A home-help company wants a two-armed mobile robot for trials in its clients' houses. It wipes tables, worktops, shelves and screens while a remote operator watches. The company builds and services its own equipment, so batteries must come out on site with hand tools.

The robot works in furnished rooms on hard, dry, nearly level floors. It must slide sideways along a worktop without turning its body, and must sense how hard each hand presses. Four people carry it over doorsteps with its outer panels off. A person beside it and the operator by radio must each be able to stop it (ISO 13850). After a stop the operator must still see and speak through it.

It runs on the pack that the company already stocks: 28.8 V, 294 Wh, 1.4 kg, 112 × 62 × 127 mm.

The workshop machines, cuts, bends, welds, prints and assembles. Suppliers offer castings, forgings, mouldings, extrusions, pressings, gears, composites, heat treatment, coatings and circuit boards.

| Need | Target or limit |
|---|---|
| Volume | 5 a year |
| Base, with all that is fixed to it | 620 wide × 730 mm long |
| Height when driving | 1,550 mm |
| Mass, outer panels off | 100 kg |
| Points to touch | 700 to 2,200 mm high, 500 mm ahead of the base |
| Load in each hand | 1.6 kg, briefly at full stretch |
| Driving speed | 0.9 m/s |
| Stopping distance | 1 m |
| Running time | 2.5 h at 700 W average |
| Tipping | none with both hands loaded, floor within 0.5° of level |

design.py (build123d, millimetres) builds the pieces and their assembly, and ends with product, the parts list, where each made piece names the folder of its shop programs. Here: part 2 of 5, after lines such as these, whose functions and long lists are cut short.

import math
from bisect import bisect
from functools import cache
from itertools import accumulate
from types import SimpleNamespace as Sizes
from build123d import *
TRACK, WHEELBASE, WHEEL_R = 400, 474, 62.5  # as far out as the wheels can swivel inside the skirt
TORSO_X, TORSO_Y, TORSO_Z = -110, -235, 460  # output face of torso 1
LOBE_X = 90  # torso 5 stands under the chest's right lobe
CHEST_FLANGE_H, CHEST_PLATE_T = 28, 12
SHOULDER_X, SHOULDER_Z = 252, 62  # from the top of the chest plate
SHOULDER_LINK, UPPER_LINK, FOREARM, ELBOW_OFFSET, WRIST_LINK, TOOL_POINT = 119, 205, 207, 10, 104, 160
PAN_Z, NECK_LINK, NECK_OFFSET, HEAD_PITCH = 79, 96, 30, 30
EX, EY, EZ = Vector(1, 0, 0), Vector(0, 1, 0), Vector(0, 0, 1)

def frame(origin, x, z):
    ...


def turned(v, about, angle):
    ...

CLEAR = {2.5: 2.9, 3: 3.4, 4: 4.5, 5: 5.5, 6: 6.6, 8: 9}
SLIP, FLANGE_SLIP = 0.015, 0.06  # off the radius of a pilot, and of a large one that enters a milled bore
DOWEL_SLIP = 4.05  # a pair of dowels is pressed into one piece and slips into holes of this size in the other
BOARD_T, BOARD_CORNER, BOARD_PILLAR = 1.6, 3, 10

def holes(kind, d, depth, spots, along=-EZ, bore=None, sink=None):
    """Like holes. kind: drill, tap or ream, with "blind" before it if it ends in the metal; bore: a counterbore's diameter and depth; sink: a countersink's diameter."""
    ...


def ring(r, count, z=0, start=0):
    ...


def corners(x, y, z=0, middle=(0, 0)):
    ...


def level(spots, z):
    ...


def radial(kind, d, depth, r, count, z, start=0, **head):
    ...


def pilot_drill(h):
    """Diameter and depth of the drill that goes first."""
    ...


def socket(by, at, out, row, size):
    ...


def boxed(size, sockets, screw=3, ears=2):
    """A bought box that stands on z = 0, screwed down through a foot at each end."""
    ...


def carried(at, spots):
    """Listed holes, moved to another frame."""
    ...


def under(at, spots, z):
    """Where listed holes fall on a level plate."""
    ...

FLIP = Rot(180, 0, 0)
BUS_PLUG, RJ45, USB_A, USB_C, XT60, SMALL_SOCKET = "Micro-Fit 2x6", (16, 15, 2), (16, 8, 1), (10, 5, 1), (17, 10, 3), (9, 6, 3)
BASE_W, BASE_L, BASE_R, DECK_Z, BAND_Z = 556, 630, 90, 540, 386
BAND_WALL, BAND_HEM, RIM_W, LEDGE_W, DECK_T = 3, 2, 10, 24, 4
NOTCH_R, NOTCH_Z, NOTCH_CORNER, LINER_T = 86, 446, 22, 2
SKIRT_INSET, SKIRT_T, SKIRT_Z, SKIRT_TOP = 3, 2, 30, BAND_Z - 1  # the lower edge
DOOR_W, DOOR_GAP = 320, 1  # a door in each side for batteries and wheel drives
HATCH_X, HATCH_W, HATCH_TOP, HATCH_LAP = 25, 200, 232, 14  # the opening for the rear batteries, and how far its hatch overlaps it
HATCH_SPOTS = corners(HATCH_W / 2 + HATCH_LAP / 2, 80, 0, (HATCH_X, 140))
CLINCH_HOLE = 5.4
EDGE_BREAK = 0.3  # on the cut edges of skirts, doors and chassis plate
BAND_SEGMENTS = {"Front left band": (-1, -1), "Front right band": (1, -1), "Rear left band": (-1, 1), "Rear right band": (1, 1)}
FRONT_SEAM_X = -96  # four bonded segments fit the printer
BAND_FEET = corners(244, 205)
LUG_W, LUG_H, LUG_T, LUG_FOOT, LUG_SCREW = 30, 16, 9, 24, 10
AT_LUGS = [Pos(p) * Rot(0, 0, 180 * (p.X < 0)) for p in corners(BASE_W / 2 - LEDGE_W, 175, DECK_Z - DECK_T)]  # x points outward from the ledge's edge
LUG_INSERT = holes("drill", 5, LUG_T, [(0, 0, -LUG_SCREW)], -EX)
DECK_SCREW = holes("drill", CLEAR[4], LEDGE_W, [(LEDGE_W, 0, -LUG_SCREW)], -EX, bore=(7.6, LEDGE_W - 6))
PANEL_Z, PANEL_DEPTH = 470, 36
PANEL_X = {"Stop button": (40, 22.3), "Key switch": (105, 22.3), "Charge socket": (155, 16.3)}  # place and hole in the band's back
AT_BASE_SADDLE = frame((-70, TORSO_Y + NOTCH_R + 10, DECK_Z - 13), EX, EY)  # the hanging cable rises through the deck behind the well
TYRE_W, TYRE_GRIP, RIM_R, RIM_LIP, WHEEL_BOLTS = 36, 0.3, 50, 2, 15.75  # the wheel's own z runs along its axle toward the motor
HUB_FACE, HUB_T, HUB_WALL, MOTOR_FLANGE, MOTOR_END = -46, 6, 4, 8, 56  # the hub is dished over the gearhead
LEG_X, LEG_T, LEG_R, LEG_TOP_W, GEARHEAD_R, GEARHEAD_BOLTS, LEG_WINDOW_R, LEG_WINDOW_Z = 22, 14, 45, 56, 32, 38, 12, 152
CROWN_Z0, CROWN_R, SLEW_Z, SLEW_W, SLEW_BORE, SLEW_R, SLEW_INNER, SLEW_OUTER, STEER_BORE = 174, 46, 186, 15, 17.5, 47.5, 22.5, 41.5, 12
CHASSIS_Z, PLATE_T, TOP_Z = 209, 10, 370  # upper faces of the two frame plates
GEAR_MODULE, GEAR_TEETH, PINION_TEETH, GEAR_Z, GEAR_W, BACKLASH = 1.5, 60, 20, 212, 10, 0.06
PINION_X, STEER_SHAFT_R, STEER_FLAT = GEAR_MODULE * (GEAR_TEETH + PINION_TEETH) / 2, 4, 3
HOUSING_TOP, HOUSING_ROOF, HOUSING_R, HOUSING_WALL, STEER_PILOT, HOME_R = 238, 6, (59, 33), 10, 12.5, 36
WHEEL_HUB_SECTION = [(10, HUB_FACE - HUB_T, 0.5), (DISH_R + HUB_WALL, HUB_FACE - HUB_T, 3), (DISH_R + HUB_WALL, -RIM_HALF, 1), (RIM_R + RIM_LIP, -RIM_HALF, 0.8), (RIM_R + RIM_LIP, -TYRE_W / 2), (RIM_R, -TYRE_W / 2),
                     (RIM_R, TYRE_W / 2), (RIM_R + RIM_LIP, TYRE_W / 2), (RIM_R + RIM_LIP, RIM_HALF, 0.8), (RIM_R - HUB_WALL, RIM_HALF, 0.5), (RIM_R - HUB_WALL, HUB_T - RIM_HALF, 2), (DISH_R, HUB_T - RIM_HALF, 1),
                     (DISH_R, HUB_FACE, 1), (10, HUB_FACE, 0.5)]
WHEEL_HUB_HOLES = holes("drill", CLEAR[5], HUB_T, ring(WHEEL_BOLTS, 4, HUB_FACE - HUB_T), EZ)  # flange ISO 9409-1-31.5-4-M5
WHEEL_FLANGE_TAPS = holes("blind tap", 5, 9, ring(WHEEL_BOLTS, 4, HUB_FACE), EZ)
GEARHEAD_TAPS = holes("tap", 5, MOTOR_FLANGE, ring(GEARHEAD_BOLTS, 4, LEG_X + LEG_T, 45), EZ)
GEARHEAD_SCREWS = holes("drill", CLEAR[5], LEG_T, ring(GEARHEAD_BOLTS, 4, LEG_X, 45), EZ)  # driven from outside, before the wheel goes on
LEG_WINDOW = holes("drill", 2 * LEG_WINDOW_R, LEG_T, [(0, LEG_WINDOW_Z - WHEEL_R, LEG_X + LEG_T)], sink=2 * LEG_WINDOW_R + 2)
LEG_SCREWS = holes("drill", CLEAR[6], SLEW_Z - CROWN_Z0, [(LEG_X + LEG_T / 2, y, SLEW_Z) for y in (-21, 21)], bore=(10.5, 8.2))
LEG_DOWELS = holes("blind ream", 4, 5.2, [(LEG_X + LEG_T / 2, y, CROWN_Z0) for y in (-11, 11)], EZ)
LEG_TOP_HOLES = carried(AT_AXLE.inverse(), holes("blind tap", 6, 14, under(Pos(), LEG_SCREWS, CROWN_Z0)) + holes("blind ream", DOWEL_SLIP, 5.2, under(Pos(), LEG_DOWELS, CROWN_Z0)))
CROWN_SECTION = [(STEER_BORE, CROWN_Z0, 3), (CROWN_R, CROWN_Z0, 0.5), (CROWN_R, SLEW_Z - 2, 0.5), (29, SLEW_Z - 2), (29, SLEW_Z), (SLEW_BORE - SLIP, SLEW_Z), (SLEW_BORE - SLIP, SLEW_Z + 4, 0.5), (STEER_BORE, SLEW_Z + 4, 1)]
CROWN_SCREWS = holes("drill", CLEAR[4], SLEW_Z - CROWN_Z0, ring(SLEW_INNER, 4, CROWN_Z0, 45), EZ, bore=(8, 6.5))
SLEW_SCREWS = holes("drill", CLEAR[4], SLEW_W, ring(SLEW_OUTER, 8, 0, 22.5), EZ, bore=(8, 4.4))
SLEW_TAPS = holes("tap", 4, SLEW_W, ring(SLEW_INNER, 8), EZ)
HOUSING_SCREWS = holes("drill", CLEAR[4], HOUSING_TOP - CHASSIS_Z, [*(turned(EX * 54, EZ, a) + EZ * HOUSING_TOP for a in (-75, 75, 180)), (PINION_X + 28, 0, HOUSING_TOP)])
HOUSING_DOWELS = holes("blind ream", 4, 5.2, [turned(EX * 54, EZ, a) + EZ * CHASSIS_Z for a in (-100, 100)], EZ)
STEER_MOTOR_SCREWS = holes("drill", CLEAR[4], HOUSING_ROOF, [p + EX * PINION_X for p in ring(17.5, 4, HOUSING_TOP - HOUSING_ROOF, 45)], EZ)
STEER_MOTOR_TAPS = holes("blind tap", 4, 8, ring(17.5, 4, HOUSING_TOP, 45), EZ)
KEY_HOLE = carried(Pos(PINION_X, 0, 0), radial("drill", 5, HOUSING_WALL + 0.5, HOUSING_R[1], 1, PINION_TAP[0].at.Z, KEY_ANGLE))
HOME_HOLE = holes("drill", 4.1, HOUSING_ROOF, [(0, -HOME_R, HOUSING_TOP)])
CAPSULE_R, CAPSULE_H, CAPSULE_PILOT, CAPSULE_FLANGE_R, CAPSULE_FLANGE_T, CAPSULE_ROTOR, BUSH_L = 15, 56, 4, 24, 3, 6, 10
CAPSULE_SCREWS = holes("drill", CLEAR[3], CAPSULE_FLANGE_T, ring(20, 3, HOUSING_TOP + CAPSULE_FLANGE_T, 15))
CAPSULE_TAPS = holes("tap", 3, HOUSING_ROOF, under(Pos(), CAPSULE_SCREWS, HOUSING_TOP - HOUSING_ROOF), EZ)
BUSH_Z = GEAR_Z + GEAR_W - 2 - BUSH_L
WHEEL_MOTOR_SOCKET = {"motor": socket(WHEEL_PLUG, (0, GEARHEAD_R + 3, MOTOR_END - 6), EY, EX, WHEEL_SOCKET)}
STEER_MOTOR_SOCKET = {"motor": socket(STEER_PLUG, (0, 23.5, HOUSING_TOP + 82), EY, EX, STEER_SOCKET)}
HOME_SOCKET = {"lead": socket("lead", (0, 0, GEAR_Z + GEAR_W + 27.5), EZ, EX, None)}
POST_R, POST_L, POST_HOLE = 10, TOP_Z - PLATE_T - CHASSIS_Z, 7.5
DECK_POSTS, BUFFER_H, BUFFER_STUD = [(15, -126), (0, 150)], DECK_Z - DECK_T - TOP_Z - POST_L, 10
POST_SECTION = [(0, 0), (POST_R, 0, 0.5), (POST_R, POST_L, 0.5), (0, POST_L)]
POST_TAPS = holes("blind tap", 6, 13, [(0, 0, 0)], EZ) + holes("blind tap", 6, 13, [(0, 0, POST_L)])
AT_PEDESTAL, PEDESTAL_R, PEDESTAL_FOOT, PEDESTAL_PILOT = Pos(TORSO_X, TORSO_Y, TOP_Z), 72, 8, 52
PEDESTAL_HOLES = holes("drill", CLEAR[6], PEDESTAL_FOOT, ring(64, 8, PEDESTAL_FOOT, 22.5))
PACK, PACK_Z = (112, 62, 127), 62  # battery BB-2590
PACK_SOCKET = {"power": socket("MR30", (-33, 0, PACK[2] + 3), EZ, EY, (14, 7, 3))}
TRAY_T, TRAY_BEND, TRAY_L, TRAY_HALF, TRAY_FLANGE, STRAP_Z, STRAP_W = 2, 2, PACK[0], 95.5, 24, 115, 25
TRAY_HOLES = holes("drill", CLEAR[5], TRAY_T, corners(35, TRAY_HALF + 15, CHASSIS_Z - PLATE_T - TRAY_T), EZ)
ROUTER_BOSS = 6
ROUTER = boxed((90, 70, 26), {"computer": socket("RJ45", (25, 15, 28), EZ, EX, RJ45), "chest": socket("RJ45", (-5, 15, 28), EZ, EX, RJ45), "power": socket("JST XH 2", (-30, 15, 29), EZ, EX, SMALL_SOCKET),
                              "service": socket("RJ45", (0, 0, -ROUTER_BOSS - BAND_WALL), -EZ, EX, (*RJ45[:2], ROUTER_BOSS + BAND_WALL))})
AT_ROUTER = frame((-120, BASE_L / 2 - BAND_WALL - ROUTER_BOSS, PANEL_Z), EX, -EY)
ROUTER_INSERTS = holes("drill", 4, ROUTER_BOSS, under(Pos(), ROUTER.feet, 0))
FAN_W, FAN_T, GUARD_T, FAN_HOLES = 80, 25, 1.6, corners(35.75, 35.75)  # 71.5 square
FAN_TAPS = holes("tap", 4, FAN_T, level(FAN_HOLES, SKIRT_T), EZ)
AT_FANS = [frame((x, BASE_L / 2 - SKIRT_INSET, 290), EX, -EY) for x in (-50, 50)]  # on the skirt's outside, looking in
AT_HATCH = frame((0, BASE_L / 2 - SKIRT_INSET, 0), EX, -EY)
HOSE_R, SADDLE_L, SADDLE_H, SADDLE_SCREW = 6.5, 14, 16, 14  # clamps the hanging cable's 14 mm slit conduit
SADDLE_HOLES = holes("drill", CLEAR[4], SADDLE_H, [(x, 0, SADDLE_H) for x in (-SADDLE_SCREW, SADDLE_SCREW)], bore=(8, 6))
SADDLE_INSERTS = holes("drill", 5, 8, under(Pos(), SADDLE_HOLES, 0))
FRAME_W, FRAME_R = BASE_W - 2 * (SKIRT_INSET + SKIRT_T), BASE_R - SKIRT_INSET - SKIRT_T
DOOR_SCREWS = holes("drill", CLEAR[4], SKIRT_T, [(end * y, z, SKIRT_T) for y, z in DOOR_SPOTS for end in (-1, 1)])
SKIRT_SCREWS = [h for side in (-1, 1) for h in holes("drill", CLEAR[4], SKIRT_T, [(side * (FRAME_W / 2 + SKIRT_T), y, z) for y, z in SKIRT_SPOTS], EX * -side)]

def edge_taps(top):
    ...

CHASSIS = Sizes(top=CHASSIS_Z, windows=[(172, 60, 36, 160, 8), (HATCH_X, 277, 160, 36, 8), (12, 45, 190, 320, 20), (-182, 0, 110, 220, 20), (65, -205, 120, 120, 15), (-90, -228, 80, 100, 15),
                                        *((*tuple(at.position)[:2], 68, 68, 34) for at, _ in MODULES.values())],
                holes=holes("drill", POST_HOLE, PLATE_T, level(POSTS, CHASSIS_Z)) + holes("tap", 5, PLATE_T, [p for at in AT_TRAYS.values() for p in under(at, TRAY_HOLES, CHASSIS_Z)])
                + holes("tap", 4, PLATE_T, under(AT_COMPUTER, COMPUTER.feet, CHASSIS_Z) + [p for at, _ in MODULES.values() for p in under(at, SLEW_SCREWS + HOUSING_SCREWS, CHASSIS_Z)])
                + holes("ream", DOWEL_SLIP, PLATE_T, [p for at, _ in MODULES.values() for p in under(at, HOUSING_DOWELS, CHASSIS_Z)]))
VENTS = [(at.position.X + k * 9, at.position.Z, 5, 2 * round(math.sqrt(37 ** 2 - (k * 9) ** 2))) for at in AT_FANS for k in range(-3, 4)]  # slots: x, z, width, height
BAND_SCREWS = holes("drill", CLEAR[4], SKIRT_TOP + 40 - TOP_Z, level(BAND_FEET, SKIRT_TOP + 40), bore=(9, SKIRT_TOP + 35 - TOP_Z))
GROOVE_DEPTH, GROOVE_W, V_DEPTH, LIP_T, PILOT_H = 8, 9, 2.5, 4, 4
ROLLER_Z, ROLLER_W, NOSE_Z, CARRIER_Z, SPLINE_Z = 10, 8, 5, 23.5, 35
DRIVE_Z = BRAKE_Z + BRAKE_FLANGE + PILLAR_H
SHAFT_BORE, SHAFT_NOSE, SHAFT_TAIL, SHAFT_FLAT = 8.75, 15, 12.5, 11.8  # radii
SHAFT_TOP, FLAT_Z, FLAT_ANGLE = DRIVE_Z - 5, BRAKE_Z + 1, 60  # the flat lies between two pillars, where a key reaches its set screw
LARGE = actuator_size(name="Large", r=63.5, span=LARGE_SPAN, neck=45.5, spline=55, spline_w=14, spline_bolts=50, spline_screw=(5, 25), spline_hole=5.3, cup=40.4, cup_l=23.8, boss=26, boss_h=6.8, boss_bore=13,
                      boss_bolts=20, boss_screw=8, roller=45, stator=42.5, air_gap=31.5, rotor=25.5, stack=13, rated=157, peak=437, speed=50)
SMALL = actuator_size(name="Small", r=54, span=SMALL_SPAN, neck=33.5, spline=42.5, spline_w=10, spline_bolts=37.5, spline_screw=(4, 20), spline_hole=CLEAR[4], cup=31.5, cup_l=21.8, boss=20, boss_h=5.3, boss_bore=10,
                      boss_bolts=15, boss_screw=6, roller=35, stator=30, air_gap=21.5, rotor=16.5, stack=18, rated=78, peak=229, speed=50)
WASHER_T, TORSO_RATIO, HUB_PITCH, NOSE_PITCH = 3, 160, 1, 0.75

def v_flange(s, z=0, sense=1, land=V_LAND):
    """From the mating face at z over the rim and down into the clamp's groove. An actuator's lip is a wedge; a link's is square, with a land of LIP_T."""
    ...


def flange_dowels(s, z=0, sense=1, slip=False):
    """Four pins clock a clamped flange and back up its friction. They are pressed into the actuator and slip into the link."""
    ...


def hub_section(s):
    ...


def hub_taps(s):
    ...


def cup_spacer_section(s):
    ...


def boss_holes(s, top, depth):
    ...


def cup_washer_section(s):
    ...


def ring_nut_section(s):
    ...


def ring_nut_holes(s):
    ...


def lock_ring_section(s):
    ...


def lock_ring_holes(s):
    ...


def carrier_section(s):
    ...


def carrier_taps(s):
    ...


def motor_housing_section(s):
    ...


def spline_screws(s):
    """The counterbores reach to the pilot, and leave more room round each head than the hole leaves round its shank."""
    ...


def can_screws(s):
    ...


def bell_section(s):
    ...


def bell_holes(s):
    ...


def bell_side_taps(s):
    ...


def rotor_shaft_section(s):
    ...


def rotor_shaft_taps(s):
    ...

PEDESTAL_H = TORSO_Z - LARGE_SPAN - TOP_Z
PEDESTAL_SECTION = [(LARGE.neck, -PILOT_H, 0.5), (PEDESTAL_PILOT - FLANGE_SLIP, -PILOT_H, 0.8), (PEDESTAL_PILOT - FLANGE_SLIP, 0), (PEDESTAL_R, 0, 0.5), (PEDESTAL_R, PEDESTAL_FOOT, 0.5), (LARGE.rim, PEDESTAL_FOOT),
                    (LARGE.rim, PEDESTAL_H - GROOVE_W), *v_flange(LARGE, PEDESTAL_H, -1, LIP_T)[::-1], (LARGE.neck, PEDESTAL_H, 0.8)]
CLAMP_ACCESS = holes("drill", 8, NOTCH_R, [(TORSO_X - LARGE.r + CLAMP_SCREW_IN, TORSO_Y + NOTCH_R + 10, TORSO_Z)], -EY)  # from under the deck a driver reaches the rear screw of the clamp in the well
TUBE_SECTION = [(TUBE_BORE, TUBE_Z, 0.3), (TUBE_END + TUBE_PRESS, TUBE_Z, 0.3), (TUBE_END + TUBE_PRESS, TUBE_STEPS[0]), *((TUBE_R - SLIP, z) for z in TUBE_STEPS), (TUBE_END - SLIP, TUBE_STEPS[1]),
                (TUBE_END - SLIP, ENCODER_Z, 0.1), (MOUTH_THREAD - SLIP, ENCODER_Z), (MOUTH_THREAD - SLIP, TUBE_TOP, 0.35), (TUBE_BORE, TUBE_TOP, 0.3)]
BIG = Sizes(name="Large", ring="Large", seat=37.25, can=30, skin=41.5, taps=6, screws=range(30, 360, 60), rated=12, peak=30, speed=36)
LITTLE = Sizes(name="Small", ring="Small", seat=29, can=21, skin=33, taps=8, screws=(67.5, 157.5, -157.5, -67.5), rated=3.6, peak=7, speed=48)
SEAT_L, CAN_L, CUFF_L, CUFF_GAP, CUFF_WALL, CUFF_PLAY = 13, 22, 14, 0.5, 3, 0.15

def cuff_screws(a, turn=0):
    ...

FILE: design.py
def root_section(a, length, floor, bore, waist=None, pilot=None):
    """A turned cup that takes half of an actuator; waist: its radius behind a narrow collar; pilot: the radius of a spigot under its floor."""
    outside = [(a.skin, CUFF_L + 0.6), (waist, CUFF_L + 1.5), (waist, length, 1)] if waist else [(a.skin, length, 1)]
    foot = [(pilot, length), (pilot, length + PILOT_H, 0.5), (bore, length + PILOT_H, 0.5)] if pilot else [(bore, length, 0.5)]
    return [(a.seat + SLIP, CUFF_GAP, 0.5), (a.seat + CUFF_WALL, CUFF_GAP, 0.3), (a.seat + CUFF_WALL, CUFF_L), (a.skin, CUFF_L), *outside, *foot, (bore, length - floor), (a.seat - 1, length - floor),
            (a.seat - 1, SEAT_L), (a.seat + SLIP, SEAT_L)]


ADAPTER_L, ADAPTER_FLOOR, SENSOR_R, SENSOR_T, SENSOR_BOLTS = 46, 3, 22.5, 16, 18.5
PLATE_Z, PLATE_L, TOOL_SOCKET, TOOL_FLAT = ADAPTER_L + SENSOR_T, 20, 10, 8.5
TOOL_Z, THUMB_Z, THUMB_L = PLATE_Z + PLATE_L, PLATE_Z + PLATE_L - 8, 10
ADAPTER_SECTION = root_section(LITTLE, ADAPTER_L, ADAPTER_FLOOR, 14, waist=29.2)
ADAPTER_HOLES = holes("drill", CLEAR[3], ADAPTER_FLOOR, ring(SENSOR_BOLTS, 3, ADAPTER_L - ADAPTER_FLOOR), EZ)
SENSOR_TAPS = holes("blind tap", 3, 6, ring(SENSOR_BOLTS, 3, ADAPTER_L), EZ) + holes("blind tap", 3, 6, ring(SENSOR_BOLTS, 3, PLATE_Z, 90))
SENSOR_SOCKET = {"bus": socket("FFC 20", (0, 0, ADAPTER_L - 4.5), EX, EY, (14, 3, 6))}
TOOL_HUB_R, TOOL_FLANGE, TOOL_NECK = 15.3, 4, 14
TOOL_PLATE_SECTION = [(TOOL_SOCKET, PLATE_Z), (SENSOR_R, PLATE_Z, 0.5), (SENSOR_R, PLATE_Z + TOOL_FLANGE, 0.5), (TOOL_HUB_R, PLATE_Z + TOOL_FLANGE), (TOOL_HUB_R, TOOL_Z, 1),
                      (TOOL_SOCKET, TOOL_Z, 0.8)]  # tool socket 20 H7
TOOL_PLATE_HOLES = holes("drill", CLEAR[3], TOOL_FLANGE, ring(SENSOR_BOLTS, 3, PLATE_Z + TOOL_FLANGE, 90))
THUMB_TAP = radial("tap", 5, TOOL_HUB_R - TOOL_SOCKET + 0.5, TOOL_HUB_R, 1, THUMB_Z, -90)
SPONGE_W, SPONGE_H, SPONGE_T, SPONGE_SEAM, TOOL_WALL, TOOL_BORE = 84, 100, 30, 1.2, 2, 5
PAD_L, PAD_W, PAD_T, CLOTH_T, DOME_R, DOME_H, DOME_BLEND, KNUCKLE_R, KNUCKLE_L = 184, 84, 5, 10, 36, 32, 26, 11, 54
DOME_FOOT, DOME_BOLTS = 6, 28
DOME_SCREWS = holes("drill", CLEAR[3], DOME_H - DOME_FOOT, ring(DOME_BOLTS, 4, TOOL_Z + DOME_H, 45), bore=(6.4, DOME_H - DOME_FOOT - 16))
DOME_INSERTS = holes("drill", 4, DOME_FOOT, ring(DOME_BOLTS, 4, TOOL_Z + DOME_FOOT, 45))
AT_PAD = Pos(-44, -33, 175) * Rot(9, 0, 5) * Rot(0, 20, 0) * Rot(-90, 0, 0)  # z is square to the pad
KNUCKLE = Vector(16, 8, PAD_T + KNUCKLE_R + 3)
CLOTH_TUCKS = ((-52, 16, 19), (-28, 30, 9))  # place, length and height of the folds that stand up on the rear hem
STEM_START, STEM_END = Vector(0, 0, TOOL_Z + 18), (AT_PAD * Pos(KNUCKLE)).position


# ---------------------------------------------------------------- chest: z = 0 is the top of its plate
LOBE_R, CHEST_FRONT, CHEST_BACK, PACK_W, COVER_WALL = 61, -51, 112, 250, 2.5
CHEST_H, DIP_Z, DIP_W, TUB_H, TIER_Z, TUB_SEAM = 111, 94, 96, 87, -1, 0.7
CHEST_FLANGE_SECTION = [(SMALL.neck, 0, 0.8), *v_flange(SMALL, land=LIP_T), (SMALL.r, GROOVE_W), (SMALL.r, CHEST_FLANGE_H, 0.5), (SMALL.neck, CHEST_FLANGE_H, 0.5)]
CHEST_FLANGE_TAPS = holes("blind tap", 5, 10, ring(42, 6, CHEST_FLANGE_H))
AT_CHEST_FLANGE = Pos(LOBE_X, 0, -CHEST_FLANGE_H - CHEST_PLATE_T)
CHEST_FLANGE_SCREWS = holes("drill", CLEAR[5], CHEST_PLATE_T, under(AT_CHEST_FLANGE, CHEST_FLANGE_TAPS, 0))
ROOT_L, ROOT_FLOOR, ROOT_BORE, ROOT_PILOT, ROOT_BOLTS = 46, 5, 20, 22.5, 28
BRACKET_T, BRACKET_R, EAR_Y, EAR_H, TOE_L, TOE_W = 12, 35, 43, 14, 37, 60  # an angle bracket: two screws at its heel and two at its toe
ARM_ROOT_SECTION = root_section(BIG, ROOT_L, ROOT_FLOOR, ROOT_BORE, pilot=ROOT_PILOT - SLIP)
ARM_ROOT_HOLES = holes("drill", CLEAR[5], ROOT_FLOOR, ring(ROOT_BOLTS, 4, ROOT_L - ROOT_FLOOR, 45), EZ)
ARM_ROOT_SCREWS = [h for h in cuff_screws(BIG) if h.along.Y < 0.9]  # none faces the chest plate
NECK_ROOT_SECTION = root_section(LITTLE, PAN_Z, ROOT_FLOOR, 15)
NECK_ROOT_HOLES = holes("drill", CLEAR[4], ROOT_FLOOR, ring(22, 4, PAN_Z - ROOT_FLOOR, 45), EZ)
BRACKET_TAPS = holes("tap", 5, BRACKET_T, ring(ROOT_BOLTS, 4, 0, 45))  # the bracket's own z points outward and its y up
BRACKET_SCREWS = holes("drill", CLEAR[6], EAR_H, [(side * x, EAR_H - SHOULDER_Z, z) for x, z in ((EAR_Y, -BRACKET_T / 2), (18, TOE_L - 8)) for side in (-1, 1)], -EY)
BRACKET_DOWELS = holes("blind ream", DOWEL_SLIP, 5.2, [(x, -SHOULDER_Z, 6) for x in (-24, 24)], EY)
AT_BRACKETS = {side: frame((side * (SHOULDER_X - SHOULDER_LINK - ROOT_L), 0, SHOULDER_Z), EY * side, EX * side) for side in (-1, 1)}
AT_ARM_ROOTS = {side: frame((side * (SHOULDER_X - SHOULDER_LINK), 0, SHOULDER_Z), EY * -side, EX * -side) for side in (-1, 1)}
AT_NECK_ROOT = frame((0, 0, PAN_Z), EX, -EZ)
# Electronics on and under the chest plate
ARM_CONTROLLER = boxed((76, 28, 72), {"bus": socket("FFC 20", (0, -16, SHOULDER_Z), -EY, EZ, (14, 3, 2)), "power": socket("JST VH 4", (-7, 20, 40), -EZ, EX, (18, 12, 10)),
                                      "lan": socket("JST GH 4", (8, 20, 40), -EZ, EX, (9, 12, 10))})
NECK_CONTROLLER = boxed((60, 56, 22), {"bus": socket("FFC 20", (0, 30, 11), EY, EX, (14, 3, 2)), "power": socket("JST VH 4", (-18, 0, 25), EZ, EX, (18, 10, 3)), "lan": socket("JST GH 4", (10, -10, 25), EZ, EX, SMALL_SOCKET)})
LAN_SWITCH = boxed((44, 26, 12), {"power" if k == 4 else f"lan {k}": socket("JST XH 2" if k == 4 else "JST GH 4", (9 * k - 18, 0, 15), EZ, EY, SMALL_SOCKET) for k in range(5)})
USB_HUB = boxed((50, 18, 20), {**{f"usb {k}": socket("USB-A", (12 * k - 12, 0, 21), EZ, EY, USB_A) for k in range(3)}, "host": socket("USB-C", (-14, 0, -1), -EZ, EY, USB_C),
                               "power": socket("JST XH 2", (21, 0, 23), EZ, EY, SMALL_SOCKET)})
AT_ARM_CONTROLLERS = {side: Pos(side * 58, 66, 0) for side in (-1, 1)}
AT_NECK_CONTROLLER, AT_LAN_SWITCH = (Pos(x, 0, -CHEST_PLATE_T) * Rot(0, 0, 90) * FLIP for x in (-75, -122))
AT_USB_HUB, AT_CHEST_SADDLE = Pos(0, 70, 0) * Rot(0, 0, 90), Pos(0, 100, -CHEST_PLATE_T) * FLIP
CHEST_BOARD, AT_CHEST_BOARD = (84, 36), Pos(-70, 61, -CHEST_PLATE_T - BOARD_PILLAR) * FLIP
CHEST_BOARD_HOLES = holes("drill", 3.2, BOARD_T, corners(38, 14, BOARD_T))
CHEST_SOCKETS = {"J1": (24, -11, 180), **{f"J{k + 2}": (x, 10, 0) for k, x in enumerate((1, 18.5, -16.5, -30.5))}, "J6": (-30, -2, 0)}  # 24 V, left arm, right arm, neck, switch and hub, logic supply and HALT
COVER_SPOTS = {"front": [(x, CHEST_FRONT + 8) for x in (-20, 20)], "rear": [(x, CHEST_BACK - 8) for x in (-85, 85)]}
TUB_PITCH, LOBE_SCREW = 33, turned(-EY, EZ, 22)
TUB_SCREWS = [h for spots, along in (([(k * TUB_PITCH, CHEST_FRONT) for k in (-1, 0, 1)], EY), ([LOBE_SCREW * LOBE_R - EX * LOBE_X], -LOBE_SCREW), ([(x, CHEST_BACK) for x in (-70, 70)], -EY))
              for h in holes("drill", CLEAR[3], COVER_WALL + 0.2, level(spots, -CHEST_PLATE_T / 2 - 0.7), along)]
TUB_TAPS = [h for s in TUB_SCREWS for h in holes("blind tap", 3, 7, [s.at + s.along * (COVER_WALL + 0.05)], s.along)]
CHEST_WINDOWS = [(0, 0, 26, 26, 10), (0, 56, 18, 12, 3), *((at.position.X, 87, 30, 14, 4) for at in AT_ARM_CONTROLLERS.values())]
SHOULDER_DOWELS = holes("ream", 4, CHEST_PLATE_T, [p for at in AT_BRACKETS.values() for p in under(at, BRACKET_DOWELS, 0)])
CHEST_PLATE_HOLES = (CHEST_FLANGE_SCREWS + holes("drill", CLEAR[3], CHEST_PLATE_T, level(sum(COVER_SPOTS.values(), []), 0))
                     + holes("tap", 6, CHEST_PLATE_T, [p for at in AT_BRACKETS.values() for p in under(at, BRACKET_SCREWS, 0)]) + SHOULDER_DOWELS
                     + holes("tap", 4, CHEST_PLATE_T, under(AT_NECK_ROOT, NECK_ROOT_HOLES, 0) + under(AT_CHEST_SADDLE, SADDLE_HOLES, 0))
                     + holes("tap", 3, CHEST_PLATE_T, under(AT_NECK_CONTROLLER, NECK_CONTROLLER.feet, 0) + under(AT_LAN_SWITCH, LAN_SWITCH.feet, 0) + under(AT_USB_HUB, USB_HUB.feet, 0)
                             + under(AT_CHEST_BOARD, CHEST_BOARD_HOLES, 0) + [p for at in AT_ARM_CONTROLLERS.values() for p in under(at, ARM_CONTROLLER.feet, 0)]))

# ---------------------------------------------------------------- head: origin on the tilt axis, looking along -y
HEAD_W, FACE_Y, CROWN_Y, CHIN_Z, BROW_Z, CROWN_Z, JAW_R = 184, -102, 5, 38, 96, 118, 30
NAPE_Y, NAPE_Z = 40, 98
EYE_X, EYE_Z, EYE_D, CAMERA_W, CAMERA_Y = 52.5, 66, 37, 29, -70
BAR_T, BAR_Z, BAR_TAIL = 6, EYE_Z - CAMERA_W / 2, 36
CREST_W, CREST_L, CREST_H, LAMP = 32, 40, 9, (27, 6, 4)
BROW = Plane((0, CROWN_Y, CROWN_Z), x_dir=EX, z_dir=(0, BROW_Z - CROWN_Z, CROWN_Y - FACE_Y))
AT_LAMP = BROW.location * Pos(0, 2 - CREST_L, 0.8)
BROW_HOLES = [(side * (23 + 5.5 * i), -7 - 9 * j) for side in (-1, 1) for i in range(6) for j in range(11)]  # a field on each side of the crest
TILT_L, TILT_BORE_L, RISER_W, RISER_H = 50, 44, 30, BAR_Z - BAR_T
AT_TILT = frame((NECK_OFFSET, 0, 0), EZ, -EX)
TILT_SCREWS = cuff_screws(LITTLE, 180)  # none faces the neck
TILT_TAPS = holes("blind tap", 4, 8, [(RISER_H, y, 42) for y in (-8, 8)], -EX)
TILT_WAY = holes("drill", 17, RISER_H - LITTLE.seat + 2, [(RISER_H, 0, CAN_L + 1.5)], -EX)
CAMERA_SOCKET = {"usb": socket("USB-C", (0, CAMERA_W + 2, 0), EY, EX, USB_C)}
CAMERA_TAPS = holes("blind tap", 3, 5, [(0, y, -CAMERA_W / 2) for y in (6, 24)], EZ)
AT_CAMERAS = [Pos(x, CAMERA_Y, EYE_Z) for x in (-EYE_X, EYE_X)]
IMU = boxed((24, 22, 10), {"bus": socket("FFC 20", (0, 13, 7), EY, EX, (14, 3, 2))})
SPEAKER = boxed((50, 30, 26), {"usb": socket("USB-C", (0, 16, 18), EY, EX, USB_C), "lamp": socket("JST GH 2", (-16, 18, 20), EY, EX, SMALL_SOCKET)})
AT_IMU, AT_SPEAKER = Pos(32, 0, BAR_Z) * Rot(0, 0, 90), Pos(0, -55, BAR_Z)
CHIN_SCREWS = holes("drill", CLEAR[3], RISER_H - CHIN_Z, corners(18, 11.5, CHIN_Z, (0, -52.5)), EZ, bore=(6.2, 3.5))
NAPE_SPOTS = [(x, 84) for x in (-84.5, 84.5)]
NAPE_SCREWS = holes("drill", CLEAR[3], NAPE_Y - CROWN_Y, [(x, NAPE_Y, z) for x, z in NAPE_SPOTS], -EY, bore=(6.4, NAPE_Y - CROWN_Y - 4))
NAPE_INSERTS = holes("drill", 4, 6, [(x, CROWN_Y, z) for x, z in NAPE_SPOTS], -EY)
BAR_SCREWS = holes("drill", CLEAR[4], BAR_T, under(AT_TILT, TILT_TAPS, BAR_Z))
CAMERA_SCREWS = holes("drill", CLEAR[3], BAR_T, [p for at in AT_CAMERAS for p in under(at, CAMERA_TAPS, RISER_H)], EZ)
BAR_HOLES = (BAR_SCREWS + CAMERA_SCREWS + holes("drill", TILT_WAY[0].d, BAR_T, under(AT_TILT, TILT_WAY, BAR_Z))
             + holes("tap", 3, BAR_T, under(AT_IMU, IMU.feet, BAR_Z) + under(AT_SPEAKER, SPEAKER.feet, BAR_Z) + under(Pos(), CHIN_SCREWS, BAR_Z)))


# ---------------------------------------------------------------- wiring
MOUNT_W, MOUNT_H, WHEEL_LOOM_D, CHEST_LOOM_D, TORSO_LOOM_D = 19, 4.5, 6.5, 8.4, 7.6


# ================================================================ features
UP = (Align.CENTER, Align.CENTER, Align.MIN)


def chamfered(points):
    """A half section (r, z); a third number chamfers that corner."""
    out = []
    for before, p, after in zip(points[-1:] + points, points, points[1:] + points[:1]):
        out += [tuple(p[i] + (q[i] - p[i]) * p[2] / math.dist(p[:2], q[:2]) for i in (0, 1)) for q in (before, after)] if len(p) > 2 else [p]
    return out


def half_section(points):
    with BuildSketch(Plane.XZ) as sketch:
        with BuildLine():
            Polyline(chamfered(points), close=True)
        make_face()
    return sketch.sketch


def drill(*lists):
    """Cuts listed holes into the part being built."""
    cutters = []
    for h in sum(lists, []):
        r, (core, deep) = h.d / 2, pilot_drill(h)
        mouth = [(h.bore[0] / 2, -0.5), (h.bore[0] / 2, h.bore[1]), (r, h.bore[1])] if h.bore else [(h.sink / 2, -0.5), (h.sink / 2, 0), (r, h.sink / 2 - r)] if h.sink else [(r, -0.5)]
        foot = [(r, h.depth), (core / 2, h.depth)] * (core < h.d) + [(core / 2, deep), (0, deep + 0.3 * core)] if h.blind else [(r, h.depth + 0.01), (0, h.depth + 0.01)]
        face = Face(Wire.make_polygon([(x, 0, z) for x, z in [(0, -0.5), *mouth, *foot]]))
        cutters.append(Solid.revolve(face, 360, Axis.Z).moved(Plane(h.at, z_dir=h.along).location))
    add(cutters, mode=Mode.SUBTRACT)


def disc(r, z0, z1, spots=((0, 0),), mode=Mode.ADD):
    with Locations(*level(spots, z0)):
        Cylinder(r, z1 - z0, align=UP, mode=mode)


def block(x0, x1, y0, y1, z0, z1, mode=Mode.ADD):
    with Locations((x0, y0, z0)):
        Box(x1 - x0, y1 - y0, z1 - z0, align=Align.MIN, mode=mode)


def socket_housings(sockets):
    """The sockets of a bought unit, each behind its mouth."""
    for s in sockets.values():
        with Locations(frame(s.at, s.row, -s.out)):
            Box(*s.size, align=UP)


def turned_piece(points, *hole_lists):
    with BuildPart() as piece:
        revolve(half_section(points), Axis.Z)
        if hole_lists:
            drill(*hole_lists)
    return piece.part


def sleeve(r0, r1, z0, z1):
    return [(r0, z0), (r1, z0), (r1, z1), (r0, z1)]


def make_box(unit):
    with BuildPart() as box:
        Box(*unit.size, align=UP)
        chamfer(box.edges().group_by(Axis.Z)[-1], 0.5)
        Box(unit.size[0] + 20, unit.size[1], 2, align=UP)
        socket_housings(unit.sockets)
        drill(unit.feet)
    return box.part


def make_screw(kind, d, length):
    """ISO 4762 cap screw of class 12.9, ISO 7380 button or ISO 10642 countersunk screw. In metal, screws and ring nuts take medium thread-locking compound."""
    r, head = d / 2, {3: 2.75, 4: 3.5, 5: 4.25, 6: 5, 8: 6.5}[d]
    top = {"cap": [(r, 0), (head, 0), (head, d, 0.1 * d), (0, d)], "button": [(r, 0), (0.95 * d, 0), (0.95 * d, 0.1 * d), (0.8 * d, 0.32 * d), (0.45 * d, 0.55 * d), (0, 0.55 * d)], "sunk": [(r, -0.62 * d), (1.12 * d, 0), (0, 0)]}[kind]
    with BuildPart() as screw:
        revolve(half_section([(0, -length), (r, -length, 0.12 * d), *top]), Axis.Z)
        with BuildSketch(Plane.XY.offset(top[-1][1])):
            RegularPolygon((0.4 if kind == "cap" else 0.32) * d, 6, major_radius=False)
        extrude(amount=-0.45 * d, mode=Mode.SUBTRACT)
    return screw.part


def make_dowel(d, length):
    return turned_piece([(0, 0), (d / 2, 0, 0.1 * d), (d / 2, length, 0.1 * d), (0, length)])


def make_insert(d, length):
    return turned_piece(sleeve(d / 2, d / 2 + 0.5, -length, 0))


def make_pillar(height, stud):
    """Hexagon pillar M3, male below and female above."""
    with BuildPart() as pillar:
        with BuildSketch():
            RegularPolygon(2.75, 6, major_radius=False, rotation=30)
        extrude(amount=height)
        disc(1.5, -stud, 0)
        disc(1.5, height - 6, height, mode=Mode.SUBTRACT)
    return pillar.part


def make_bare_board(size, spots):
    with BuildPart() as board:
        with BuildSketch():
            RectangleRounded(*size, BOARD_CORNER)
        extrude(amount=BOARD_T)
        drill(spots)
    return board.part


def section(x, half, z0, z1, n, mid):
    """A shell's outline across X: half wide at height mid, z0 to z1 high. n is 2 for an ellipse, 3 for a full one."""
    edges = []
    for high in (z1 - mid, z0 - mid):
        turns = [k * math.pi / 200 for k in range(201)]
        fine = [(half * math.copysign(abs(math.cos(t)) ** (2 / n), math.cos(t)), mid + high * round(math.sin(t), 12) ** (2 / n)) for t in turns]
        run = [0, *accumulate(map(math.dist, fine, fine[1:]))]
        spots = [(bisect(run, s := run[-1] * k / 12) - 1, s) for k in range(1, 12)]
        points = [fine[0], *([a + (b - a) * (s - run[i]) / (run[i + 1] - run[i]) for a, b in zip(fine[i], fine[i + 1])] for i, s in spots), fine[-1]]
        ways = [EZ * math.copysign(run[-1] / 12, way * high) for way in (1, -1)]
        edges.append(Edge.make_spline([Vector(x, *p) for p in points], ways, parameters=list(range(13)), scale=False))
    return Wire(edges)


def even(rows, count):
    """Rows at even steps, on curves that pass through the given ones and never overshoot them."""
    steps = [math.hypot(b[0] - a[0], max(abs(v - u) for u, v in zip(a[1:4], b[1:4]))) for a, b in zip(rows, rows[1:])]
    rates = [[(v - u) / h for u, v in zip(a, b)] for a, b, h in zip(rows, rows[1:], steps)]
    slopes = [rates[0], *([2 * p * q / (p + q) if p * q > 0 else 0 for p, q in zip(a, b)] for a, b in zip(rates, rates[1:])), rates[-1]]
    out = []
    for i in range(count):
        s, k = i * sum(steps) / (count - 1), 0
        while k < len(steps) - 1 and s > steps[k]:
            s, k = s - steps[k], k + 1
        t, h = s / steps[k], steps[k]
        out.append([(1 + 2 * t) * (1 - t) ** 2 * a + t * (1 - t) ** 2 * h * p + t * t * (3 - 2 * t) * b + t * t * (t - 1) * h * q for a, b, p, q in zip(rows[k], rows[k + 1], slopes[k], slopes[k + 1])])
    return out


def lofted(shell, wall=0):
    """A smooth solid through a shell's rows, closed by a dome about the last one; with wall, the room inside it."""
    rows = shell.rows
    near = [(rows[max(k - 1, 0)], rows[min(k + 1, len(rows) - 1)]) for k in range(len(rows))]
    thick = [[wall * math.hypot(1, (b[i] - a[i]) / (b[0] - a[0])) for i in (1, 2, 3)] for a, b in near]
    rows = [(x, half - t[0], z0 + t[1], z1 - t[2], n, mid) for (x, half, z0, z1, n, mid), t in zip(rows, thick)]
    x, half, z0, z1, n, mid = rows[-1]
    for angle in range(9, 82, 9):
        u = math.sin(math.radians(angle))
        f = (1 - u ** n) ** (1 / n)
        rows.append((x + half * u, half * math.sqrt(1 - u * u), mid + (z0 - mid) * f, mid + (z1 - mid) * f, n, mid))
    return Solid.make_loft([section(*r) for r in even(rows, shell.sections)])


# ================================================================ wheel module
def make_wheel_hub():
    return turned_piece(WHEEL_HUB_SECTION, WHEEL_HUB_HOLES)


def make_tyre():
    with BuildPart() as tyre:
        revolve(half_section(sleeve(RIM_R - TYRE_GRIP, WHEEL_R, -TYRE_W / 2, TYRE_W / 2)), Axis.Z)
        fillet(tyre.edges().filter_by(GeomType.CIRCLE).group_by(SortBy.RADIUS)[-1], 8)
    return tyre.part


def make_wheel_motor():
    back, nose = LEG_X + LEG_T, HUB_FACE + 3
    with BuildPart() as motor:
        revolve(half_section([(0, HUB_FACE + 16.05), (22.03, HUB_FACE + 16.05), (22.03, nose), (GEARHEAD_R - SLIP, nose, 1), (GEARHEAD_R - SLIP, back), (44, back), (44, back + MOTOR_FLANGE),
                              (GEARHEAD_R, back + MOTOR_FLANGE), (GEARHEAD_R, MOTOR_END, 1), (0, MOTOR_END)]), Axis.Z)
        socket_housings(WHEEL_MOTOR_SOCKET)
        drill(GEARHEAD_TAPS)
    return motor.part


def make_wheel_flange():
    return turned_piece([(0, HUB_FACE - 4), (10 - SLIP, HUB_FACE - 4, 0.5), (10 - SLIP, HUB_FACE), (22, HUB_FACE), (22, HUB_FACE + 16), (0, HUB_FACE + 16)], WHEEL_FLANGE_TAPS)


def leg_outline():
    top, half = CROWN_Z0 - WHEEL_R, LEG_TOP_W / 2
    touch = turned(EX * LEG_R, EZ, math.degrees(math.atan2(top, half) - math.acos(LEG_R / math.hypot(top, half))))
    with BuildSketch(Plane.XY.offset(LEG_X)) as outline:
        with BuildLine():
            Polyline(touch, (half, top), (-half, top), (-touch.X, touch.Y))
            ThreePointArc((-touch.X, touch.Y), (0, -LEG_R), touch)
        make_face()
    return outline.sketch

def make_fork_leg():
    with BuildPart() as leg:
        extrude(leg_outline(), LEG_T, dir=EZ)
        drill(holes("drill", 2 * GEARHEAD_R, LEG_T, [(0, 0, LEG_X + LEG_T)], sink=2 * GEARHEAD_R + 0.6), GEARHEAD_SCREWS, LEG_WINDOW, LEG_TOP_HOLES)
    return leg.part


def make_fork_crown():
    return turned_piece(CROWN_SECTION, CROWN_SCREWS, LEG_SCREWS, LEG_DOWELS)


def make_slewing_ring(inner):
    with BuildPart() as race:
        add((make_inner_ring if inner else make_outer_ring)(2 * SLEW_BORE, 2 * SLEW_R, SLEW_W))
        drill(SLEW_TAPS if inner else SLEW_SCREWS)
    return race.part


def tooth_gaps(teeth):
    """The gaps of an involute gear of 20 degrees, with a tooth on +x."""
    pitch, pressure = GEAR_MODULE * teeth / 2, math.radians(20)
    base, root, tip = pitch * math.cos(pressure), pitch - 1.25 * GEAR_MODULE, pitch + 1.2 * GEAR_MODULE

    def flank(r, side):
        roll = math.acos(min(base / r, 1))
        angle = math.pi / teeth / 2 + BACKLASH / pitch / 2 + math.tan(roll) - roll - math.tan(pressure) + pressure
        return r * math.cos(angle), side * r * math.sin(angle)

    start = max(base, root + 0.25 * GEAR_MODULE)
    with BuildSketch() as gap:
        with BuildLine():
            for side in (-1, 1):
                Spline([flank(start + (tip - start) * k / 4, side) for k in range(5)])
            Line(flank(tip, -1), flank(tip, 1))
            Polyline(flank(start, -1), flank(root, -1), flank(root, 1), flank(start, 1))
        make_face()
    with BuildSketch(Plane.XY.offset(GEAR_Z - 1)) as gaps:
        with PolarLocations(0, teeth, 180 / teeth):
            add(gap.sketch)
    return gaps.sketch


def make_gear(points, teeth, spots):
    with BuildPart() as gear:
        revolve(half_section(points), Axis.Z)
        drill(spots)
        extrude(tooth_gaps(teeth), GEAR_W + 2, dir=EZ, mode=Mode.SUBTRACT)
    return gear.part


def housing_outline(inset=0):
    big, small = (r - inset for r in HOUSING_R)
    side = turned(EX, EZ, math.degrees(math.acos((big - small) / PINION_X)))
    a, b = side * big, side * small + EX * PINION_X
    with BuildSketch(Plane.XY.offset(CHASSIS_Z)) as outline:
        with BuildLine():
            ThreePointArc(a, (-big, 0), (a.X, -a.Y))
            Line((a.X, -a.Y), (b.X, -b.Y))
            ThreePointArc((b.X, -b.Y), (PINION_X + small, 0), b)
            Line(b, a)
        make_face()
    return outline.sketch


def make_steering_housing():
    with BuildPart() as housing:
        extrude(housing_outline(), HOUSING_TOP - CHASSIS_Z, dir=EZ)
        extrude(housing_outline(HOUSING_WALL), HOUSING_TOP - HOUSING_ROOF - CHASSIS_Z, dir=EZ, mode=Mode.SUBTRACT)
        disc(STEER_PILOT, CHASSIS_Z, HOUSING_TOP, [(PINION_X, 0)], Mode.SUBTRACT)
        disc(CAPSULE_R, CHASSIS_Z, HOUSING_TOP, mode=Mode.SUBTRACT)
        drill(HOUSING_SCREWS, HOUSING_DOWELS, STEER_MOTOR_SCREWS, CAPSULE_TAPS, HOME_HOLE, KEY_HOLE)
    return housing.part


def make_slip_ring():
    bore, pilot = CAPSULE_ROTOR + 0.02, CAPSULE_R - SLIP
    section = ((0, 20.05), (bore, 20.05), (bore, -CAPSULE_PILOT), (pilot, -CAPSULE_PILOT, 0.5), (pilot, 0), (CAPSULE_FLANGE_R, 0), (CAPSULE_FLANGE_R, CAPSULE_FLANGE_T), (CAPSULE_R, CAPSULE_FLANGE_T),
               (CAPSULE_R, CAPSULE_H, 1), (0, CAPSULE_H))
    return turned_piece([(r, HOUSING_TOP + z, *edge) for r, z, *edge in section], CAPSULE_SCREWS)


def make_slip_ring_rotor():
    return turned_piece([(0, BUSH_Z), (CAPSULE_ROTOR, BUSH_Z, 0.5), (CAPSULE_ROTOR, HOUSING_TOP + 20), (0, HOUSING_TOP + 20)])


def make_steering_motor():
    z = HOUSING_TOP
    with BuildPart() as motor:
        revolve(half_section([(0, z + 15.05), (STEER_SHAFT_R + 0.02, z + 15.05), (STEER_SHAFT_R + 0.02, z - 2), (STEER_PILOT - SLIP, z - 2, 0.4), (STEER_PILOT - SLIP, z), (21, z), (21, z + 92, 1), (0, z + 92)]), Axis.Z)
        socket_housings(STEER_MOTOR_SOCKET)
        drill(STEER_MOTOR_TAPS)
    return motor.part


def make_steering_shaft():
    with BuildPart() as shaft:
        revolve(half_section([(0, GEAR_Z), (STEER_SHAFT_R - 0.01, GEAR_Z, 0.5), (STEER_SHAFT_R - 0.01, HOUSING_TOP + 15), (0, HOUSING_TOP + 15)]), Axis.Z)
        block(STEER_FLAT, 5, -5, 5, GEAR_Z, HOUSING_TOP - 6, Mode.SUBTRACT)
    return shaft.part


def make_set_screw(d, length):
    with BuildPart() as screw:
        revolve(half_section([(0, -length), (d / 2, -length, 0.12 * d), (d / 2, 0), (0, 0)]), Axis.Z)
        with BuildSketch():
            RegularPolygon(d / 4, 6, major_radius=False)
        extrude(amount=-2, mode=Mode.SUBTRACT)
    return screw.part


def make_home_switch():
    return turned_piece(sleeve(0, 2, GEAR_Z + GEAR_W + 0.5, HOME_SOCKET["lead"].at.Z))


# ================================================================ frame
def plate_outline(plate, stock=0):
    """Outline and windows; stock is left in the pedestal's seat."""
    with BuildSketch(Plane.XY.offset(plate.top - PLATE_T)) as outline:
        RectangleRounded(FRAME_W, BASE_L - 14, FRAME_R)
        for x, y, w, l, r in plate.windows:
            with Locations((x, y)):
                Circle(r - stock * (r == PEDESTAL_PILOT), mode=Mode.SUBTRACT) if w == 2 * r else RectangleRounded(w, l, r, mode=Mode.SUBTRACT)
    return outline.sketch


def make_frame_plate(plate):
    with BuildPart() as part:
        extrude(plate_outline(plate), PLATE_T)
        if plate is CHASSIS:
            disc(SLEW_R + SLIP, SLEW_Z, SLEW_Z + SLEW_W, corners(TRACK / 2, WHEELBASE / 2), Mode.SUBTRACT)  # seats of the slewing rings
        drill(plate.holes, edge_taps(plate.top))
    return part.part


def make_post():
    return turned_piece(POST_SECTION, POST_TAPS)


def make_deck_buffer():
    return turned_piece([(0, -BUFFER_STUD), (3, -BUFFER_STUD, 0.6), (3, 0), (POST_R, 0), (POST_R, BUFFER_H, 1), (0, BUFFER_H)])


def make_battery_tray():
    half, top, t = TRAY_HALF, CHASSIS_Z - PLATE_T, TRAY_T
    side = [(half, PACK_Z), (half, top), (half + TRAY_FLANGE, top), (half + TRAY_FLANGE, top - t), (half + t, top - t), (half + t, PACK_Z - t)]
    with BuildPart() as tray:
        with BuildSketch(Plane.YZ) as hat:
            Polygon(*side[::-1], *[(-y, z) for y, z in side], align=None)
            for radius, bends in ((TRAY_BEND, (side[0], side[4])), (TRAY_BEND + t, (side[1], side[5]))):
                fillet([v for v in hat.vertices() if (round(abs(v.X), 3), round(v.Y, 3)) in bends], radius)
        extrude(amount=TRAY_L / 2, both=True)
        drill(TRAY_HOLES)
    return tray.part


def make_battery():
    with BuildPart() as pack:
        Box(*PACK, align=UP)
        fillet(pack.edges().filter_by(Axis.Z), 4)
        socket_housings(PACK_SOCKET)
    return pack.part


def make_battery_strap():
    with BuildPart() as strap:
        with BuildSketch(Plane.XY.offset(STRAP_Z)):
            RectangleRounded(TRAY_L + 3, 2 * (TRAY_HALF + TRAY_T) + 3, 1.5)
            Rectangle(TRAY_L, 2 * (TRAY_HALF + TRAY_T), mode=Mode.SUBTRACT)
        extrude(amount=STRAP_W)
    return strap.part


def make_fan():
    with BuildPart() as fan:
        with BuildSketch(Plane.XY.offset(SKIRT_T)):
            RectangleRounded(FAN_W, FAN_W, 4)
            Circle(38, mode=Mode.SUBTRACT)
            Circle(16)
        extrude(amount=FAN_T)
        with Locations((0, 0, SKIRT_T + 1.5)), PolarLocations(27, 4, 45):
            Box(25, 3, 3)
        with Locations((0, 0, SKIRT_T + 14)), PolarLocations(25, 7):
            Box(22, 20, 1, rotation=(45, 0, 0))
        drill(FAN_TAPS)
    return fan.part


def make_fan_guard():
    """On the fan's inner face, which a hand reaches through a side door."""
    with BuildPart() as guard:
        with BuildSketch(Plane.XY.offset(SKIRT_T + FAN_T)):
            for r in range(37, 8, -7):
                Circle(r)
                Circle(r - GUARD_T, mode=Mode.SUBTRACT)
            for turn in (45, -45):
                Rectangle(100, GUARD_T, rotation=turn)
            with Locations(*FAN_HOLES):
                Circle(4)
                Circle(CLEAR[4] / 2, mode=Mode.SUBTRACT)
        extrude(amount=GUARD_T)
    return guard.part


def make_cable_saddle():
    with BuildPart() as saddle:
        with BuildSketch():
            SlotCenterToCenter(2 * SADDLE_SCREW, SADDLE_L)
        extrude(amount=SADDLE_H)
        with BuildSketch(Plane.XZ):
            SlotCenterToCenter(2 * HOSE_R, 2 * HOSE_R, rotation=90)
        extrude(amount=SADDLE_L, both=True, mode=Mode.SUBTRACT)
        drill(SADDLE_HOLES)
    return saddle.part


def make_panel_part(name):
    """Button, switch or socket, as it sits in the band's wall; z points out."""
    r = int(PANEL_X[name][1]) / 2
    front = {"Stop button": [(15, 0), (15, 10), (11, 10), (11, 18), (20, 18), (20, 30, 5), (0, 30)], "Key switch": [(15, 0), (15, 10, 2), (8, 10), (8, 16), (0, 16)], "Charge socket": [(9.5, 0), (9.5, 2), (8, 2), (8, 8), (6.5, 8), (6.5, 1), (0, 1)]}[name]
    return turned_piece([(0, -PANEL_DEPTH), (r, -PANEL_DEPTH, 1), (r, 0), *front])


def make_panel_nut(d):
    return turned_piece(sleeve(d / 2, d / 2 + 3.5, -BAND_WALL - 5, -BAND_WALL))


# ================================================================ base covers
def base_plan(inset, z):
    with BuildSketch(Plane.XY.offset(z)) as plan:
        RectangleRounded(BASE_W - 2 * inset, BASE_L - 2 * inset, BASE_R - inset)
    return plan.sketch


def make_skirt(vented):
    """One half, drawn as the rear one."""
    with BuildPart() as skirt:
        extrude(base_plan(SKIRT_INSET, SKIRT_Z), SKIRT_TOP - SKIRT_Z)
        extrude(base_plan(SKIRT_INSET + SKIRT_T, SKIRT_Z), SKIRT_TOP - SKIRT_Z, mode=Mode.SUBTRACT)
        split(bisect_by=Plane.XZ.offset(-DOOR_W / 2 - DOOR_GAP), keep=Keep.BOTTOM)
        if vented:
            with BuildSketch(Plane.XZ):
                for x, z, w, h in VENTS:
                    with Locations((x, z)):
                        SlotOverall(h, w, rotation=90)
            extrude(amount=-BASE_L, mode=Mode.SUBTRACT)
            block(HATCH_X - HATCH_W / 2, HATCH_X + HATCH_W / 2, 0, BASE_L, 0, HATCH_TOP, Mode.SUBTRACT)
        cut_faces = skirt.faces().filter_by(lambda f: f.area < SKIRT_T * f.outer_wire().length)
        chamfer([e for e in cut_faces.edges() if e.length > 2 * SKIRT_T], EDGE_BREAK)
        drill(SKIRT_SCREWS)
        if vented:
            drill(*(carried(at, holes("drill", CLEAR[4], SKIRT_T, FAN_HOLES, EZ)) for at in AT_FANS), carried(AT_HATCH, holes("drill", CLINCH_HOLE, SKIRT_T, HATCH_SPOTS, EZ)))
    return skirt.part


def hatch_outline():
    with BuildSketch(Plane.XY.offset(-SKIRT_T)) as outline:
        with Locations((HATCH_X, SKIRT_Z)):
            RectangleRounded(HATCH_W + 2 * HATCH_LAP, HATCH_TOP + HATCH_LAP - SKIRT_Z, 3, align=(Align.CENTER, Align.MIN))
        with Locations(*HATCH_SPOTS):
            Circle(CLEAR[4] / 2, mode=Mode.SUBTRACT)
    return outline.sketch


def make_rear_hatch():
    with BuildPart() as hatch:
        extrude(hatch_outline(), SKIRT_T)
    return hatch.part


def make_clinch_nut():
    return turned_piece([(2, -0.9), (CLINCH_HOLE / 2, -0.9), (CLINCH_HOLE / 2, 0), (3.95, 0), (3.95, 2), (2, 2)])


def door_outline():
    with BuildSketch() as outline:
        with Locations((0, SKIRT_Z)):
            RectangleRounded(DOOR_W, SKIRT_TOP - SKIRT_Z, 3, align=(Align.CENTER, Align.MIN))
        with Locations(*level([h.at for h in DOOR_SCREWS], 0)):
            Circle(CLEAR[4] / 2, mode=Mode.SUBTRACT)
    return outline.sketch


def make_side_door():
    with BuildPart() as door:
        extrude(door_outline(), SKIRT_T)
        chamfer([e for f in door.faces().filter_by(Plane.XY) for e in f.outer_wire().edges()], EDGE_BREAK)
    return door.part


def notch_room(grow):
    """The well in which the torso stands, open to the front."""
    with BuildPart() as well:
        with BuildSketch(Plane((TORSO_X, TORSO_Y - NOTCH_R, NOTCH_Z - grow))):
            SlotCenterToCenter(2 * NOTCH_R, 2 * (NOTCH_R + grow), rotation=90)
        extrude(amount=DECK_Z - NOTCH_Z + 10)
        fillet(well.edges().group_by(Axis.Z)[0], NOTCH_CORNER + grow)
    return well.part


@cache
def whole_band():
    ledge = DECK_Z - DECK_T
    with BuildPart() as room:
        extrude(base_plan(BAND_WALL, BAND_Z), ledge - 3 - BAND_Z)
        extrude(base_plan(LEDGE_W, BAND_Z), DECK_Z - BAND_Z)
        add(notch_room(BAND_WALL), mode=Mode.SUBTRACT)
    with BuildPart() as band:
        extrude(base_plan(0, BAND_Z), DECK_Z - BAND_Z)
        fillet(band.edges().group_by(Axis.Z)[-1], 3)
        fillet(band.edges().group_by(Axis.Z)[0], BAND_HEM)
        add(notch_room(0), mode=Mode.SUBTRACT)
        fillet(band.edges(Select.LAST).filter_by_position(Axis.Y, -BASE_L, 0.1 - BASE_L / 2).filter_by_position(Axis.X, TORSO_X - NOTCH_R - 0.1, TORSO_X + NOTCH_R + 0.1), BAND_HEM)  # the notch's rim
        add(room.part, mode=Mode.SUBTRACT)
        extrude(base_plan(RIM_W, ledge), DECK_T, mode=Mode.SUBTRACT)
        x, y, z = AT_BASE_SADDLE.position
        block(x - 22, x + 22, y - 40, y, z - SADDLE_L / 2 - 1, ledge)  # a pad for the cable saddle
        add(notch_room(0), mode=Mode.SUBTRACT)
        disc(LARGE.r + 1.5, BAND_Z + 30, DECK_Z, [(TORSO_X, TORSO_Y)], Mode.SUBTRACT)
        with Locations(*[at * Pos(0, 0, -LUG_H) for at in AT_LUGS]):
            Box(LEDGE_W - 1, 14, LUG_H - 1, align=(Align.MIN, Align.CENTER, Align.MIN))  # bosses of the deck's screws
        wall = BASE_W / 2 - BAND_WALL
        for x0, x1, y in [(*sorted((p.X, math.copysign(wall, p.X))), p.Y) for p in BAND_FEET]:
            block(x0, x1, y - 2.5, y + 2.5, SKIRT_TOP + 2, SKIRT_TOP + 40)
        for x0, x1, y0, y1 in ((-wall, 10 - wall, -4, 4), (wall - 10, wall, -4, 4), (-4, 4, BASE_L / 2 - BAND_WALL - 10, BASE_L / 2 - BAND_WALL)):
            block(x0, x1, y0, y1, SKIRT_TOP + 2, ledge - 3)  # flanges of the bonded seams
        disc(8, TOP_Z, SKIRT_TOP + 40, BAND_FEET)
        with Locations(*[AT_ROUTER * Pos(h.at - EZ * (ROUTER_BOSS + 1)) for h in ROUTER_INSERTS]):
            Cylinder(4.5, ROUTER_BOSS + 1, align=UP)
        with Locations(AT_ROUTER * Pos(ROUTER.sockets["service"].at)):
            Box(RJ45[0] + 2, RJ45[1] + 2, 3 * BAND_WALL, mode=Mode.SUBTRACT)
        drill(BAND_SCREWS, CLAMP_ACCESS, carried(AT_BASE_SADDLE, SADDLE_INSERTS), carried(AT_ROUTER, ROUTER_INSERTS), *(carried(at, DECK_SCREW) for at in AT_LUGS),
              *(holes("drill", d, BAND_WALL, [(x, BASE_L / 2, PANEL_Z)], -EY) for x, d in PANEL_X.values()))
    return band.part


def make_band_segment(name):
    side, end = BAND_SEGMENTS[name]
    with BuildPart() as segment:
        add(whole_band())
        block(*sorted((FRONT_SEAM_X * (end < 0), side * BASE_W)), *sorted((0, end * BASE_L)), 0, DECK_Z + 1, Mode.INTERSECT)
    return segment.part


def make_notch_liner():
    with BuildPart() as liner:
        extrude(base_plan(4, NOTCH_Z + 0.6), DECK_Z - DECK_T - NOTCH_Z - 0.8)
        add(notch_room(-0.05), mode=Mode.INTERSECT)
        add(notch_room(-LINER_T), mode=Mode.SUBTRACT)
        with BuildSketch(Plane((TORSO_X, TORSO_Y - NOTCH_R, NOTCH_Z))):
            SlotCenterToCenter(2 * NOTCH_R, 2 * (NOTCH_R - NOTCH_CORNER + 6), rotation=90)
        extrude(amount=NOTCH_CORNER, mode=Mode.SUBTRACT)
        drill(CLAMP_ACCESS)
    return liner.part


def deck_outline():
    with BuildSketch(Plane.XY.offset(DECK_Z - DECK_T)) as outline:
        add(base_plan(RIM_W + 0.5, 0))
        with Locations((TORSO_X, TORSO_Y - NOTCH_R)):
            SlotCenterToCenter(2 * NOTCH_R, 2 * (NOTCH_R - LINER_T), rotation=90, mode=Mode.SUBTRACT)
        with Locations((AT_BASE_SADDLE.position.X, AT_BASE_SADDLE.position.Y + HOSE_R - 20)):
            SlotCenterToCenter(40, 2 * HOSE_R + 7, rotation=90, mode=Mode.SUBTRACT)  # for the hanging cable
    return outline.sketch


def make_deck():
    with BuildPart() as deck:
        extrude(deck_outline(), DECK_T)
    return deck.part


def make_deck_lug():
    with BuildPart() as lug:
        with BuildSketch(Plane.XZ) as side:
            Polygon((0, 0), (-LUG_FOOT, 0), (-LUG_FOOT, -3), (-LUG_T, -3), (-LUG_T, -LUG_H), (0, -LUG_H), align=None)
            chamfer(side.vertices().group_by(Axis.Y)[0], 1)
        extrude(amount=LUG_W / 2, both=True)
        drill(LUG_INSERT)
    return lug.part


# ================================================================ torso actuators
def make_output_hub(s):
    return turned_piece(hub_section(s), hub_taps(s), flange_dowels(s))


def make_cup_spacer(s):
    return turned_piece(cup_spacer_section(s), boss_holes(s, s.boss_z, s.boss_z - NOSE_Z + 1))


def make_cup_washer(s):
    return turned_piece(cup_washer_section(s), boss_holes(s, s.washer_z + WASHER_T, WASHER_T))


def make_ring_nut(s):
    return turned_piece(ring_nut_section(s), ring_nut_holes(s))


def make_lock_ring(s):
    return turned_piece(lock_ring_section(s), lock_ring_holes(s))


def make_spline_carrier(s):
    return turned_piece(carrier_section(s), carrier_taps(s))


def make_motor_housing(s):
    return turned_piece(motor_housing_section(s), spline_screws(s), can_screws(s), flange_dowels(s, s.span, -1))


def make_end_bell(s):
    return turned_piece(bell_section(s), bell_holes(s), bell_side_taps(s))


def make_rotor_shaft(s):
    with BuildPart() as shaft:
        revolve(half_section(rotor_shaft_section(s)), Axis.Z)
        block(SHAFT_FLAT, SHAFT_TAIL + 1, -SHAFT_TAIL, SHAFT_TAIL, FLAT_Z, DRIVE_Z, Mode.SUBTRACT)  # drives the hubs of brake and encoder
        drill(rotor_shaft_taps(s))
    return shaft.part


def make_pedestal():
    return turned_piece(PEDESTAL_SECTION, PEDESTAL_HOLES, flange_dowels(LARGE, PEDESTAL_H, -1, slip=True))


def make_cable_tube():
    return turned_piece(TUBE_SECTION)
